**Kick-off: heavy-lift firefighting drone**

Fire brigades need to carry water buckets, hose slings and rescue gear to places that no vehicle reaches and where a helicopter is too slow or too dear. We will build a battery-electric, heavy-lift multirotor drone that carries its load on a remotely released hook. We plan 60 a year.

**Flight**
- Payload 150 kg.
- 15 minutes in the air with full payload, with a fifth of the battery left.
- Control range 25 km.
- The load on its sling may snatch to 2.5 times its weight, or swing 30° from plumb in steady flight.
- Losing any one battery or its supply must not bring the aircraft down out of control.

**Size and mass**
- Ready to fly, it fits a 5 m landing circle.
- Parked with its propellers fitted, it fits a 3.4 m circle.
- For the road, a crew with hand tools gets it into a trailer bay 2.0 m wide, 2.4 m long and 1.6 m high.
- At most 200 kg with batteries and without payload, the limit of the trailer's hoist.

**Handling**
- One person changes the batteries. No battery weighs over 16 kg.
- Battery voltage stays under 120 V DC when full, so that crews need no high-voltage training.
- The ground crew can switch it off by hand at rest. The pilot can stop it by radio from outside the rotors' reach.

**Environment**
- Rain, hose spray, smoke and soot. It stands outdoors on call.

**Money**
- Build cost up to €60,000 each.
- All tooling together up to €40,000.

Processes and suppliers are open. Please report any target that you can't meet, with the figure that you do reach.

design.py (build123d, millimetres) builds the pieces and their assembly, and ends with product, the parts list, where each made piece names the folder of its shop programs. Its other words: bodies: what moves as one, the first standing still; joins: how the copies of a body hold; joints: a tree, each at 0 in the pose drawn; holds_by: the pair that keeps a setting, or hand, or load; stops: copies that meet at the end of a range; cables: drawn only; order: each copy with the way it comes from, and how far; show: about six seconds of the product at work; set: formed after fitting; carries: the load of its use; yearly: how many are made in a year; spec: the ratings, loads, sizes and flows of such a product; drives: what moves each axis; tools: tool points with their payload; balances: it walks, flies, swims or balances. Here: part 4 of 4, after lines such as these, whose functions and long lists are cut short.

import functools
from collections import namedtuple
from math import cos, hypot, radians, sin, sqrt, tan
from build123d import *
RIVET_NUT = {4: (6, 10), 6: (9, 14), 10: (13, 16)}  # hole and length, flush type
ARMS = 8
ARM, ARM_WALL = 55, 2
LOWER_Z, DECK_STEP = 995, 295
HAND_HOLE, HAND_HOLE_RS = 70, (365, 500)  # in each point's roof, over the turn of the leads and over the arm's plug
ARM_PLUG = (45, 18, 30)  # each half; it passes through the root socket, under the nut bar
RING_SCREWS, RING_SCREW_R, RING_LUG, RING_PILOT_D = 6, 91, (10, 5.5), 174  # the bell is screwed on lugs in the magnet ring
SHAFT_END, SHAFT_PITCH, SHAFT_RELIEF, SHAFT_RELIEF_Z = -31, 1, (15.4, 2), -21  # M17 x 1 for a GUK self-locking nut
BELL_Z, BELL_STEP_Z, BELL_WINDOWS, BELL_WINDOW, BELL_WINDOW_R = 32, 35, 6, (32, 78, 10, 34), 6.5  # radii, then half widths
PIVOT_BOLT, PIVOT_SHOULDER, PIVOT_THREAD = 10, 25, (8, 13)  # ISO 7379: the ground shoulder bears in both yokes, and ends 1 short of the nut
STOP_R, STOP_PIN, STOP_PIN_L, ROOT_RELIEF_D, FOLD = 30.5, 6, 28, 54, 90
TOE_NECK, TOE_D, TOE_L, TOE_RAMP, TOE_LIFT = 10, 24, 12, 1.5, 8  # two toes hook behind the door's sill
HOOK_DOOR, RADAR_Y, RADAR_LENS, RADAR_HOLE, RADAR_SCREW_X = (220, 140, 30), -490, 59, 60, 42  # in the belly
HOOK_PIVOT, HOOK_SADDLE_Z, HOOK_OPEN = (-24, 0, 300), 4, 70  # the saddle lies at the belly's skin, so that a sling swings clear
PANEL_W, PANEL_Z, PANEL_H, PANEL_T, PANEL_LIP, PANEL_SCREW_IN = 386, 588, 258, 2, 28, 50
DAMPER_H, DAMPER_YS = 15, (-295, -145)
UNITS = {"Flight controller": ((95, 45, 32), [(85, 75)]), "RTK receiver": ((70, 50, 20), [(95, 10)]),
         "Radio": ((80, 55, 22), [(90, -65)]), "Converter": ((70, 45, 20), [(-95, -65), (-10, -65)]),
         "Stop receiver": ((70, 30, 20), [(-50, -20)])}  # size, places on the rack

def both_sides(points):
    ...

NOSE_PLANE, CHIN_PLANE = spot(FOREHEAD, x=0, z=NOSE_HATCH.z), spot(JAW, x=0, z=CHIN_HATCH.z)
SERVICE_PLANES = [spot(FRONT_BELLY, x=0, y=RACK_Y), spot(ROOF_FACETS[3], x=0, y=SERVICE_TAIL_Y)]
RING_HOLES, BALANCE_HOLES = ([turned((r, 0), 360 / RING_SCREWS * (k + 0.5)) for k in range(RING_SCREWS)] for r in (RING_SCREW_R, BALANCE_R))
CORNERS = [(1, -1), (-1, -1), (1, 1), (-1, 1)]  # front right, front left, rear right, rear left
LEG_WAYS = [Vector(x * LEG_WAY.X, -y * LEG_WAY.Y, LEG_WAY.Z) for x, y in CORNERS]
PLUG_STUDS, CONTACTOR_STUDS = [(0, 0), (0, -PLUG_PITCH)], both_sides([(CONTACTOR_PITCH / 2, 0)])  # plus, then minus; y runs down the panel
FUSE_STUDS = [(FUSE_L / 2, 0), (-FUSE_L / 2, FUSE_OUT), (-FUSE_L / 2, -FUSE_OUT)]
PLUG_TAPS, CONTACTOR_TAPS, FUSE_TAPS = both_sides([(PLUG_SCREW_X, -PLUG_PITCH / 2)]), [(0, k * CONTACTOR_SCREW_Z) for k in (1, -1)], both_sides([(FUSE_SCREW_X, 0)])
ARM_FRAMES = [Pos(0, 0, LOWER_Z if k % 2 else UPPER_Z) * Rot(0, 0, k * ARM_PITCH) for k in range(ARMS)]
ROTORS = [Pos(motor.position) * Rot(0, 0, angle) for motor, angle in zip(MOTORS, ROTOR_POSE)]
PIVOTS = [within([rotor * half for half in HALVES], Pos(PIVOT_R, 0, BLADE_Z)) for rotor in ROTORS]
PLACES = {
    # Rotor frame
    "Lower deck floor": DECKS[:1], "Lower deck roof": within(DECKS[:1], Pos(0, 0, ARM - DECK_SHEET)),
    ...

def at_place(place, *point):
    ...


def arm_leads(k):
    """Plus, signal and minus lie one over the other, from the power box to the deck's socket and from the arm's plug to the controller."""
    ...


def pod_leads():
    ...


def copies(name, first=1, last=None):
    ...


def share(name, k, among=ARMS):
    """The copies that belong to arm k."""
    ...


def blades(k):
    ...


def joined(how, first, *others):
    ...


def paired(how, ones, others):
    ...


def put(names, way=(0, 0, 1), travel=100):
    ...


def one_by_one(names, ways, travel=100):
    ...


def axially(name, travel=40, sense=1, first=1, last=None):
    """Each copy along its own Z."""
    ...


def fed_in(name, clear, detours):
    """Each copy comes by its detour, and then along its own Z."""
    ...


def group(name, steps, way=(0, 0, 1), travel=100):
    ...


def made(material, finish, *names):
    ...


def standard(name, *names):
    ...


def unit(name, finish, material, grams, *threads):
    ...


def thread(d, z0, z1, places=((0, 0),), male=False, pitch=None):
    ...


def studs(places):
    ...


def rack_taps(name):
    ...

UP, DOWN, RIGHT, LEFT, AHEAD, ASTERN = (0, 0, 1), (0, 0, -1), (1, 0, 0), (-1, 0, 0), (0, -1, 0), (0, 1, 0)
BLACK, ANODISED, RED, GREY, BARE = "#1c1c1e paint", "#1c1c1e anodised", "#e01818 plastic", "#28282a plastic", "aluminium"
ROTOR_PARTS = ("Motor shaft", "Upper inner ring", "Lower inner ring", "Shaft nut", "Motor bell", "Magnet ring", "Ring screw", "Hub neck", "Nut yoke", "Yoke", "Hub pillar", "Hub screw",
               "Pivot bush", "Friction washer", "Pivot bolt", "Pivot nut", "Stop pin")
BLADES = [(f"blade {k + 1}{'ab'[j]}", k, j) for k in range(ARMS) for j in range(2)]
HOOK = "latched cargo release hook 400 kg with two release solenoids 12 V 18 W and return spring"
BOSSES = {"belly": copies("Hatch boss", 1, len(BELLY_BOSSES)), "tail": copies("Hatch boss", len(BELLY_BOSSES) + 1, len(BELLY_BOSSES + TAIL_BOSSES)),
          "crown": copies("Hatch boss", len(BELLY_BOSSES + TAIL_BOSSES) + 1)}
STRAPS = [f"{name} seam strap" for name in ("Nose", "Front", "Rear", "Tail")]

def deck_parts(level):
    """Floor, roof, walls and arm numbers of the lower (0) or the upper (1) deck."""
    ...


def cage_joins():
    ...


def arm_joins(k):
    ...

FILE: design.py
def pod_joins():
    joins = []
    for k in (1, 2):
        joins += joined("weld", f"Longeron-{k}", *copies("Cross beam"), f"Front upright-{k}", f"Rear upright-{k}", "Hook beam-1", *copies("Shelf bar", 1, 2), *share("Strut", k - 1, 2))
        joins += joined("weld", f"Front upright-{k}", f"Roof rail-{k}", "Front tie beam-1", "Clamp bar-1", f"Front mount-{k}", f"Strut-{2 * k - 1}")
        joins += joined("weld", f"Rear upright-{k}", f"Roof rail-{k}", "Tie beam-1", "Shelf bar-3", f"Strut-{2 * k}")
        joins += joined("weld", f"Cross beam-{k}", *share("Leg socket", k - 1, 2), ("Front belly strap-1", "Rear belly strap-1")[k - 1])
        joins += joined("weld", f"Skid bow-{k}", *copies("Skid sleeve"), *share("Runner bush", k - 1, 2))
        joins += joined("weld", f"Battery tray-{k}", "Cross beam-1", *copies("Shelf bar", 1, 2)) + joined("weld", f"Upper tray-{k}", "Clamp bar-1", "Shelf bar-3")
        joins += joined("press", ("Front belly strap-1", "Rear belly strap-1")[k - 1], *share("Belly nut", k - 1, 2))
        for tube, nut in (("Longeron", "Damper nut"), ("Roof rail", "Roof nut"), ("Rear upright", "Panel nut")):
            joins += joined("crimp", f"{tube}-{k}", f"{nut}-{k}", f"{nut}-{k + 2}")
    joins += joined("weld", "Tie beam-1", *copies("Rear mount")) + joined("weld", "Hook beam-1", *copies("Hook hanger")) + paired("weld", copies("Leg"), copies("Leg foot"))
    joins += joined("weld", *copies("Battery tray")) + joined("weld", *copies("Upper tray")) + paired("glue", copies("Leg"), copies("Crush sleeve"))
    joins += joined("crimp", "Clamp bar-1", *copies("Clamp nut")) + joined("crimp", "Front tie beam-1", *copies("Tie nut"))
    joins += joined("press", "Power panel-1", *copies("Lid nut"), *copies("Shelf nut")) + joined("press", "Avionics rack-1", *copies("Standoff"))
    for shell in ("Top shell-1", "Belly shell-1"):
        joins += joined("glue", shell, *(strap for name in STRAPS for strap in copies(name)), "Right cheek-1", "Left cheek-1")
    joins += joined("glue", "Top shell-1", *copies("Side pane"), *copies("Camera")) + joined("glue", "Belly shell-1", "Hook well-1", *copies("Link antenna"))
    joins += [[boss, "Belly shell-1" if where == "belly" else "Top shell-1", "glue"] for where, bosses in BOSSES.items() for boss in bosses]
    joins += joined("glue", "Nose hatch-1", *copies("Nose stud")) + joined("glue", "Door liner-1", "Door seal-1") + joined("glue", "Chin hatch-1", *copies("Chin stud"))
    return joins + joined("glue", "Pylon-1", "Tie beam-1")


def through_hand_hole(n, place):
    """A post's grommet comes through the nearest inner hand hole, and along the deck's outer wall."""
    level = round((place.position.Z - LOWER_Z) / DECK_STEP)
    frame = min(ARM_FRAMES[1 - level::2], key=lambda arm: (at_place(arm, HAND_HOLE_RS[0], 0, 0) - place.position).length)
    start = (frame.inverse() * place).position
    side, z = 1 if start.Y > 0 else -1, ARM / 2
    corners = [at_place(frame, *p) for p in (start, (start.X, start.Y, z), (306, side * 124, z), (362, side * 68, z), (HAND_HOLE_RS[0], 0, z), (HAND_HOLE_RS[0], 0, z + 60))]
    return {"put": [f"Post grommet-{n}"], "path": [list(b - a) for a, b in zip(corners, corners[1:])]}


def cage_steps():
    def deck(level):
        floor, roof, outer, inner, arms = deck_parts(level)
        steps = [{"put": [floor]}, put(outer), *one_by_one(inner, [UP] * 4), put([f"Root socket-{k + 1}" for k in arms])]
        return steps + ([] if level else [put(copies("Deck sleeve"))]) + [put(roof)]

    braces = [put(f"Brace-{k + 1}", Plane(frame).x_dir + Vector(UP if k % 2 else DOWN), 150) for k, frame in enumerate(ARM_FRAMES)]
    fittings = [put([f"Nut bar-{k + 1}", f"Root shim-{k + 1}"], Plane(frame).x_dir, 250) for k, frame in enumerate(ARM_FRAMES)]
    sockets = [{"put": [f"Deck socket-{k + 1}"], "path": [list(Plane(frame).x_dir * ARM_PLUG[0] / 2), [0, 0, 70]]} for k, frame in enumerate(ARM_FRAMES)]
    return [*deck(0), put(copies("Post"), UP, 300), *group("upper deck", deck(1)), *braces, *fittings, put("Duct grommet-1", DOWN, 20),
            *(through_hand_hole(n, place) for n, place in enumerate(PLACES["Post grommet"], 1)), *sockets, put(copies("Antenna nut")), put(copies("Antenna"))]


def arm_steps(k):
    n, out = k + 1, Plane(ARM_FRAMES[k]).x_dir
    mine = lambda *names: [copy for name in names for copy in share(name, k)]
    washers = mine("Friction washer")
    motor = [{"put": mine("Motor base")}, put(mine("Phase bush")), put(mine("Stator")), put(mine("Wave spring")), put(mine("Upper outer ring", "Upper inner ring")), put(mine("Motor shaft")),
             put(mine("Lower outer ring", "Lower inner ring"), DOWN), put(mine("Shaft nut"), DOWN)]
    propeller = [{"put": mine("Nut yoke")}, put(mine("Stop pin", "Pivot bush", "Hub pillar")), put(washers[0::2]), put(blades(k)), put(washers[1::2]), put(mine("Yoke")),
                 put(mine("Pivot nut"), DOWN), put(mine("Pivot bolt"))]
    return [{"put": mine("Arm")}, put(mine("Motor mount"), out), put(mine("Motor guard", "Lead bush", "Thermal pad")), *group(f"motor {n}", motor), put(mine("Motor screw"), DOWN), put(mine("Arm cap"), out),
            *group(f"controller {n}", [{"put": mine("Controller cover")}, put(mine("Speed controller"), DOWN)]), put(mine("Cover screw"), DOWN),
            *group(f"bell {n}", [{"put": mine("Magnet ring")}, put(mine("Motor bell")), put(mine("Ring screw"))]), put(mine("Hub neck")), *group(f"propeller {n}", propeller), put(mine("Hub screw"))]


def frame_steps():
    return [{"put": copies("Longeron")}, *one_by_one(copies("Cross beam"), (AHEAD, ASTERN)), put(["Hook beam-1", *copies("Shelf bar", 1, 2)]), put(copies("Hook hanger"), DOWN),
            put(copies("Front upright") + copies("Rear upright")), *one_by_one(copies("Strut"), (RIGHT, RIGHT, LEFT, LEFT)), *one_by_one(copies("Battery tray"), (UP, UP)),
            put(["Clamp bar-1", "Shelf bar-3"], UP, 250), *one_by_one(copies("Upper tray"), (UP, UP), 250), put(["Front tie beam-1", "Tie beam-1"]), put(copies("Roof rail")),
            put(copies("Front mount") + copies("Rear mount")), put(copies("Leg socket"), DOWN), *one_by_one(("Front belly strap-1", "Rear belly strap-1"), (AHEAD, ASTERN)), *axially("Belly nut"),
            put(copies("Clamp nut") + copies("Tie nut"), AHEAD, 450), put(copies("Damper nut"), DOWN), *axially("Roof nut"), put(copies("Panel nut"), ASTERN)]


def electric_steps():
    panel = [{"put": ["Power panel-1"]}, *axially("Lid nut"), *axially("Shelf nut"), put(copies("Battery socket"), AHEAD), put(copies("Socket screw"), ASTERN), put(copies("Contactor") + copies("Fuse block"), ASTERN),
             put(copies("Gear screw"), AHEAD), put(copies("Busbar"), ASTERN), put(copies("Cable lug") + copies("Twin lug"), ASTERN),
             put(copies("Tap fuse") + copies("Precharge resistor"), ASTERN), put(copies("Terminal nut"), ASTERN)]
    rack = [{"put": ["Avionics rack-1"]}, put(copies("Standoff"), DOWN), put([copy for name in UNITS for copy in copies(name)]), put(copies("Unit screw"), DOWN), put("Hub board-1"), put(copies("Board screw"))]
    return [{"group": "power panel", "steps": panel}, {"put": ["@power panel"], "path": [[0, 30, 0], [0, 0, 24], [0, 200, 0]]},
            put(copies("Panel screw"), ASTERN), *fed_in("Shelf screw", 60, [[(0, 0, -200)], [(300, 0, 0)]]), put("Power lid-1", ASTERN, 200), *axially("Lid screw"),
            put(copies("Damper"), DOWN), put(["Hook body-1", "Hook jaw-1"], DOWN), put(copies("Hook bolt"), AHEAD), put(copies("Hook nut"), ASTERN),
            *group("rack", rack, DOWN, 150), put(copies("Rack screw"), DOWN)]


def hatch_with_studs(name, plane):
    return [{"put": [f"{name} hatch-1"]}, put(copies(f"{name} stud"), -plane.z_dir)]


def skin_steps():
    """The band's screws are driven through the belly's open service door."""
    belly = [{"put": ["Belly shell-1"]}, *axially("Radar", sense=-1), *axially("Radar screw"), *axially("Stop button", 80), *axially("Key switch", 80), *axially("Switch nut", 80),
             put(BOSSES["belly"], -SERVICE_PLANES[0].z_dir, 20), put("Hook well-1"), *axially("Link antenna", sense=-1), *(step for name in STRAPS for step in axially(name, sense=-1)),
             *group("chin hatch", hatch_with_studs("Chin", CHIN_PLANE), CHIN_PLANE.z_dir, 40), *axially("Chin washer"), *axially("Chin screw")]
    top = [{"put": ["Top shell-1"]}, *axially("Camera", sense=-1), put(BOSSES["tail"], -SERVICE_PLANES[1].z_dir, 20), put(BOSSES["crown"], DOWN, 20)]
    legs = [step for k, way in enumerate(LEG_WAYS) for step in group(f"leg {k + 1}", [{"put": [f"Leg-{k + 1}"]}, put(f"Leg foot-{k + 1}", -way), *axially("Crush sleeve", 70, first=k + 1, last=k + 1)], -way, 250)]
    skid = [{"put": ["Skid bow-1"]}, put(copies("Skid sleeve"), ASTERN), put("Skid bow-2", ASTERN), *axially("Runner bush", 80)]
    return [*group("belly", belly, DOWN, 350), *axially("Belly washer"), *axially("Belly screw"), *legs, *fed_in("Leg bolt", 80, [[(0, 90 * y, 0), (0, 0, 500)] for _, y in CORNERS]), *axially("Leg nut", 20), *group("skid", skid, DOWN), *axially("Foot screw", 80),
            put("Pylon-1", UP, 150), *group("top", top, UP, 550), *axially("Roof washer"), *axially("Roof screw"), *axially("Right cheek"), *axially("Left cheek"), put("Nose band-1", AHEAD), *axially("Band screw", 600),
            *axially("Side pane", last=1), *axially("Side pane", sense=-1, first=2), *axially("Hatch seal"), *axially("Service hatch"),
            *(put(share("Hatch screw", k, 2), plane.z_dir, 20) for k, plane in enumerate(SERVICE_PLANES))]


def flight_line_steps():
    """The hatch is set on the door a little high, and slides down until its toes hook behind the sill."""
    inward = -NOSE_PLANE.z_dir
    hatch = [*hatch_with_studs("Nose", NOSE_PLANE), put("Door liner-1", inward), put("Door seal-1", inward), put(copies("Hatch toe"), inward), put(copies("Toe screw") + copies("Liner screw"), inward)]
    return [put(copies("Battery"), AHEAD, 1050), put(copies("Pack screw"), AHEAD, 500), {"group": "nose hatch", "steps": hatch},
            {"put": ["@nose hatch"], "path": [list(NOSE_PLANE.y_dir * TOE_LIFT), list(inward * -120)]}, put(copies("Door screw"), UP, 20)]


def spin(turns):
    return {f"rotor {k + 1}": 360 * turns * (-1 if k % 2 else 1) for k in range(ARMS)}


product = {
    "name": "Heavy-lift firefighting octocopter",
    "yearly": 60,
    "pieces": {
        **made("aluminium 5083", BLACK, "Lower deck floor", "Lower deck roof", "Upper deck floor", "Upper deck roof", "Outer wall", "Inner wall"),
        **made("aluminium 6061-T6", BLACK, "Deck sleeve", "Root socket", "Post", "Brace", "Arm", "Skid bow", "Skid sleeve", "Runner bush", "Leg", "Leg foot", "Front mount"),
        **made("aluminium 6061-T6", ANODISED, "Controller cover", "Motor base", "Motor bell", "Hub neck"),
        **made("aluminium 5052-H32", ANODISED, "Motor guard"),
        **made("aluminium 6061-T6", BARE, "Motor mount", "Cross beam", "Longeron", "Front upright", "Rear upright", "Roof rail", "Strut", "Front tie beam", "Tie beam", "Shelf bar", "Clamp bar",
               "Rear mount", "Leg socket", "Hook hanger", "Nose stud", "Chin stud", "Nut bar", "Crush sleeve", "Hatch boss", "Hook beam"),
        **made("aluminium 5052-H32", BARE, "Front belly strap", "Rear belly strap", "Battery tray", "Upper tray", *STRAPS, "Power panel", "Power lid", "Avionics rack", "Root shim"),
        **made("aluminium 5052-H32", "#e01818 paint", "Service hatch", "Door liner"),
        **made("aluminium 7075-T6", ANODISED, "Nut yoke", "Yoke", "Hub pillar"),
        **made("alloy steel 42CrMo4", "blackened steel", "Motor shaft"),
        **made("stainless steel 303", "stainless steel", "Pivot bush"),
        **made("acetal (POM)", "black plastic", "Friction washer", "Hatch toe"),
        **made("ASA", RED, "Top shell", "Belly shell", "Nose hatch", "Chin hatch"),
        **made("PC", GREY, "Right cheek", "Left cheek", "Side pane"),
        **made("PA12", "#28282a paint", "Nose band"), **made("PA12", "#e01818 paint", "Pylon", "Hook well"),

        **made("foam", "black foam", "Hatch seal", "Door seal"),  # closed-cell EPDM
        **made("copper", "copper", "Busbar"),
        **made("FR4", "green plastic", "Hub board"),
        **standard("ISO4762 M10x80", "Cage bolt"), **standard("ISO4762 M10x60", "Hook bolt"),
        **standard("ISO4762 M8x75", "Leg bolt"), **standard("ISO4762 M8x30", "Foot screw"), **standard("ISO4762 M6x65", "Hub screw"), **standard("ISO4762 M6x20", "Motor screw"),
        **standard("ISO4762 M4x10", "Cover screw", "Socket screw", "Gear screw", "Panel screw"), **standard("ISO4762 M3x6", "Board screw"),
        **standard("ISO7380 M8x16", "Root screw"), **standard("ISO7380 M5x10", "Belly screw"), **standard("ISO7380 M4x12", "Radar screw", "Roof screw"),
        **standard("ISO7380 M4x20", "Toe screw"), **standard("ISO7380 M4x10", "Chin screw"), **standard("ISO7380 M4x8", "Hatch screw", "Liner screw", "Rack screw", "Unit screw"),
        **standard("ISO7380 M4x6", "Lid screw", "Shelf screw"), **standard("ISO7380 M3x8", "Ring screw"), **standard("TAPPING 4.2x16", "Band screw"),
        **standard("ISO7089 M4", "Roof washer", "Chin washer"), **standard("ISO7089 M5", "Belly washer"),
        **standard("ISO7040 M10", "Hook nut"), **standard("ISO7040 M8", "Pivot nut", "Leg nut"), **standard("ISO7040 M6", "Terminal nut"),
        **standard("ISO2338 6x28", "Stop pin"), **standard("CLINCH M5", "Belly nut"), **standard("CLINCH M4", "Lid nut", "Shelf nut"), **standard("STANDOFF M3x8", "Standoff"),
        "Upper outer ring": {"bought": "BEARING 6004"}, "Upper inner ring": {"bought": "BEARING 6004"},
        "Lower outer ring": {"bought": "BEARING 6003"}, "Lower inner ring": {"bought": "BEARING 6003"},
        "Shaft nut": unit("self-locking bearing nut GUK M17x1", "steel", "steel", 19, thread(17, 0, 8.7, pitch=SHAFT_PITCH)),
        "Switch nut": unit("panel nut M22x1", "black plastic", "PA6", 2, thread(22, 0, 5, pitch=1)),
        **{name: {**unit(f"rivet nut M{d}", "steel", "steel", grams, thread(d, 0, -RIVET_NUT[d][1])), "set": True}
           for name, d, grams in (("Antenna nut", 10, 6), ("Clamp nut", 6, 4), ("Tie nut", 6, 4), ("Damper nut", 4, 1.3), ("Roof nut", 4, 1.3), ("Panel nut", 4, 1.3))},
        "Pivot bolt": unit("shoulder screw ISO 7379 10x25, M8, 12.9", "blackened steel", "alloy steel", 29, thread(8, -PIVOT_SHOULDER, -PIVOT_SHOULDER - PIVOT_THREAD[1], male=True)),
        "Pack screw": unit("captive knurled screw M6x20 with locking patch", "steel", "steel", 33, thread(6, 0, -20, male=True)),
        "Door screw": unit("captive knurled screw M4x8 with locking patch", "steel", "stainless steel", 9, thread(4, 0, -8, male=True)),
        "Wave spring": unit("wave spring for a 42 mm bearing, free height 4, 150 N at 2.5", "steel", "spring steel", 3),
        "Damper": unit("rubber vibration mount 15x15 M4", "black rubber", "rubber", 6, thread(4, 0, 8, male=True), thread(4, -DAMPER_H, 8 - DAMPER_H)),
        "Post grommet": unit("rubber grommet for a 40 mm hole", "black rubber", "rubber", 2), "Blanking grommet": unit("blanking grommet for a 70 mm hole", "black rubber", "rubber", 9),
        "Thermal pad": unit("self-adhesive gap pad 5 W/mK, 62x47x1.2", "grey rubber", "silicone", 10),
        "Duct grommet": unit("rubber edge grommet 59x40", "black rubber", "rubber", 3),
        "Lead bush": unit("cable bush 24x22x3", "black plastic", "PA66", 0.4), "Phase bush": unit("cable bush 24x22x8", "black plastic", "PA66", 0.8),
        "Arm cap": unit("ribbed end plug for 55x55 tube", "#1c1c1e plastic", "LDPE", 12),
        **{f"{level} blade": unit(f"carbon folding propeller blade for 1500 mm, {hand}, of a matched pair", "#1c1c1e plastic", "carbon fibre", 280)
           for level, hand in (("Upper", "anticlockwise"), ("Lower", "clockwise"))},
        "Stator": unit("frameless outrunner motor stator 177x23, 36 slots, 38 rpm/V, 150 V 13 kW", "copper", "electrical steel", 1650),
        "Magnet ring": unit("frameless outrunner motor rotor ring, 42 magnets", BLACK, "steel", 650, thread(3, BELL_STEP_Z, BELL_STEP_Z - RING_LUG[1], RING_HOLES)),
        "Speed controller": unit("potted speed controller 150 V 200 A, 250 A for 10 s, with flying leads, CAN and PWM", "black plastic", "aluminium", 230),
        "Deck socket": unit("latching power socket 2 poles 150 V 200 A with 4 signal contacts", "orange plastic", "PA6", 35),
        "Arm plug": unit("latching power plug 2 poles 150 V 200 A with 4 signal contacts", "orange plastic", "PA6", 35),
        "Battery": unit("semi-solid lithium battery 24S 89 V 40 Ah, 5C, 10C peak, with protection, thermistor, CAN and sunk keyed contacts", "#2a3340 plastic", "lithium polymer", 14000),
        "Battery socket": unit("floating blind-mate battery socket 2 poles 150 V 350 A with guide pins and signal contacts", "orange plastic", "PA6", 130, studs(PLUG_STUDS), thread(4, -PANEL_T, -PANEL_T - 10, PLUG_TAPS)),
        "Contactor": unit("sealed contactor 150 V 350 A with auxiliary contact, coil 12 V 3 W", "black plastic", "PA6", 200, studs(CONTACTOR_STUDS), thread(4, 0, 10, CONTACTOR_TAPS)),
        "Fuse block": unit("fuse block with two fuses 150 V 200 A", "grey plastic", "PA6", 150, studs(FUSE_STUDS), thread(4, 0, 10, FUSE_TAPS)),
        "Cable lug": unit("right-angle crimp lug 4 AWG M6", "steel", "copper", 10), "Twin lug": unit("twin crimp lug 2 x 4 AWG M6", "steel", "copper", 22),
        "Tap fuse": unit("stud-mounted fuse 150 V 3 A", "grey plastic", "PA6", 8),
        "Precharge resistor": unit("precharge module 150 V: PTC resistor 100 ohm and relay with coil 12 V 0.4 W, ring lugs", "white plastic", "PA6", 25),
        "Flight controller": unit("flight controller with three IMUs, two CAN buses and two supply inputs, 12 V 4 W", "orange plastic", "aluminium", 110, rack_taps("Flight controller")),
        "RTK receiver": unit("dual-antenna RTK receiver 12 V 2 W", "grey plastic", "aluminium", 70, rack_taps("RTK receiver")),
        "Radio": unit("control and video radio 25 km, 12 V 10 W", "grey plastic", "aluminium", 110, rack_taps("Radio")),
        "Converter": unit("DC converter 60 to 150 V in, 12 V 100 W out, with output diode and remote on/off", BARE, "aluminium", 110, rack_taps("Converter")),
        "Stop receiver": unit("radio emergency stop receiver with five relays, 12 V 1.5 W", "yellow plastic", "aluminium", 50, rack_taps("Stop receiver")),
        "Link antenna": unit("self-adhesive dipole antenna", "black plastic", "ABS", 12),
        "Antenna": unit("helical GNSS antenna", "#1c1c1e plastic", "ABS", 30, thread(10, 0, -10, male=True)),
        "Radar": unit("millimetre-wave terrain radar 12 V 3 W", RED, "ABS", 150, thread(4, 0, -10, both_sides([(RADAR_SCREW_X, 0)]))),
        "Camera": unit("camera module 5 V 1.5 W", "black plastic", "ABS", 35),
        "Stop button": unit("emergency stop button 22 mm, 4 NC", "red plastic", "PA6", 70, thread(22, 0, -20, male=True, pitch=1)),
        "Key switch": unit("key switch 22 mm, 6 NO", "steel", "PA6", 90, thread(22, 0, -20, male=True, pitch=1)),
        "Hook body": unit(HOOK, "yellow paint", "aluminium", 850), "Hook jaw": unit(HOOK, "steel", "steel", 200),
    },
    "bodies": {
        "frame": [],
        **{f"rotor {k + 1}": [copy for name in ROTOR_PARTS for copy in share(name, k)] for k in range(ARMS)},
        **{name: [blades(k)[j]] for name, k, j in BLADES},
        "jaw": ["Hook jaw-1"],
    },
    # Welds are TIG. Glue is epoxy, but polyurethane sealant on seam straps and cheeks, so that a knife parts the shells.
    # Screws without a locknut or patch get threadlocker, and the gaps round pylon, mounts and legs get sealant
    "joins": cage_joins() + [join for k in range(ARMS) for join in arm_joins(k)] + pod_joins(),
    "joints": [
        *({"name": f"rotor {k + 1}", "type": "hinge", "on": "frame", "moves": f"rotor {k + 1}", "at": list(rotor.position), "axis": UP} for k, rotor in enumerate(ROTORS)),
        *({"name": name, "type": "hinge", "on": f"rotor {k + 1}", "moves": name, "at": list(PIVOTS[k][j].position), "axis": UP, "range": [-FOLD, FOLD],
           "holds_by": [share("Friction washer", k)[2 * j], blades(k)[j]]} for name, k, j in BLADES),
        {"name": "hook", "type": "hinge", "on": "frame", "moves": "jaw", "at": HOOK_PIVOT, "axis": ASTERN, "range": [0, HOOK_OPEN], "holds_by": ["Hook body-1", "Hook jaw-1"]},
    ],
    "stops": [{"joint": name, "at": end, "between": [blades(k)[j], share("Stop pin", k)[j]]} for name, k, j in BLADES for end in (-FOLD, FOLD)]
    + [{"joint": "hook", "at": end, "between": ["Hook jaw-1", "Hook body-1"]} for end in (0, HOOK_OPEN)],
    "drives": [{"joint": f"rotor {k + 1}", "by": [f"Stator-{k + 1}", f"Magnet ring-{k + 1}"], "rated": 30, "peak": 55, "speed": 16200} for k in range(ARMS)],
    "tools": [{"on": "Hook jaw-1", "at": [0, 0, HOOK_PIVOT[2] + HOOK_SADDLE_Z], "payload_kg": 150}],
    "carries": [{"on": ["Hook jaw-1"], "newtons": 1500}],
    "balances": True,
    # Rails: four strings of 89 V (100.8 V full; every part on them bears 150 V), 150 A each in hover and some 350 A for seconds at peak. A string runs battery, socket, contactor, two 200 A
    #   fuses, and on in 4 AWG pairs through the arms' plugs to two speed controllers of opposite sense; each of these feeds its motor by three 6 AWG phases, senses the
    #   rotor's angle by them, and brakes it. The precharge relay is open but for two seconds before arming, so an open contactor isolates its string.
    # 12 V, 8 A: two converters on the lower strings, each behind a fuse at its tap and switched on by a contact of the key, in parallel through their diodes.
    #   On the hub board every load has a fuse of its own: each coil, each hook solenoid, each of the flight controller's two inputs, RTK receiver, radio, radar,
    #   stop receiver, and the 5 V 1 A converter of the two cameras. Coaxial leads: two from the RTK receiver, two from the radio, one from the stop receiver.
    # Stop: each coil is fed through its own contact of the stop button and of the key, and holds itself in by its auxiliary contact, so one fault drops one string at most.
    #   With the rotors turning, the pilot stops all four from outside their field, by the stop receiver; a lost link trips nothing.
    # Hook: the flight controller trips one solenoid, and the stop receiver the other; either drops the load.
    # Signals: each speed controller has the first CAN bus and a PWM line of its own; packs, RTK receiver, radio and radar have the second bus.
    # The looms are drawn in through the hand holes after coating, run in braided sleeves, are laced to the frame, and have a hand's slack at each plug
    "cables": [cable for k in range(ARMS) for cable in arm_leads(k)] + pod_leads(),
    "order": [
        *frame_steps(), *electric_steps(), *skin_steps(), *group("cage", cage_steps()), put(copies("Cage bolt")),
        *(step for k, frame in enumerate(ARM_FRAMES) for step in (put(f"Arm plug-{k + 1}", Plane(frame).x_dir, 430), *group(f"arm {k + 1}", arm_steps(k), Plane(frame).x_dir, 150))),
        put(copies("Root screw")), put(copies("Blanking grommet"), UP, 20),
        *flight_line_steps(),
    ],
    "show": [
        {"move": spin(1), "seconds": 1.5},
        {"move": spin(4), "seconds": 1.5, "steady": True},
        {"move": {**spin(4.5), "hook": HOOK_OPEN}, "seconds": 0.25, "steady": True},
        {"move": spin(7), "seconds": 1.25, "steady": True},
        {"move": {**spin(8), "hook": 0}, "seconds": 0.5, "steady": True},
        {"move": spin(10), "seconds": 1, "steady": True},
    ],
    "spec": {"grams": 150000, "volts": 89, "watts": 52000, "run_hours": 0.25},
}
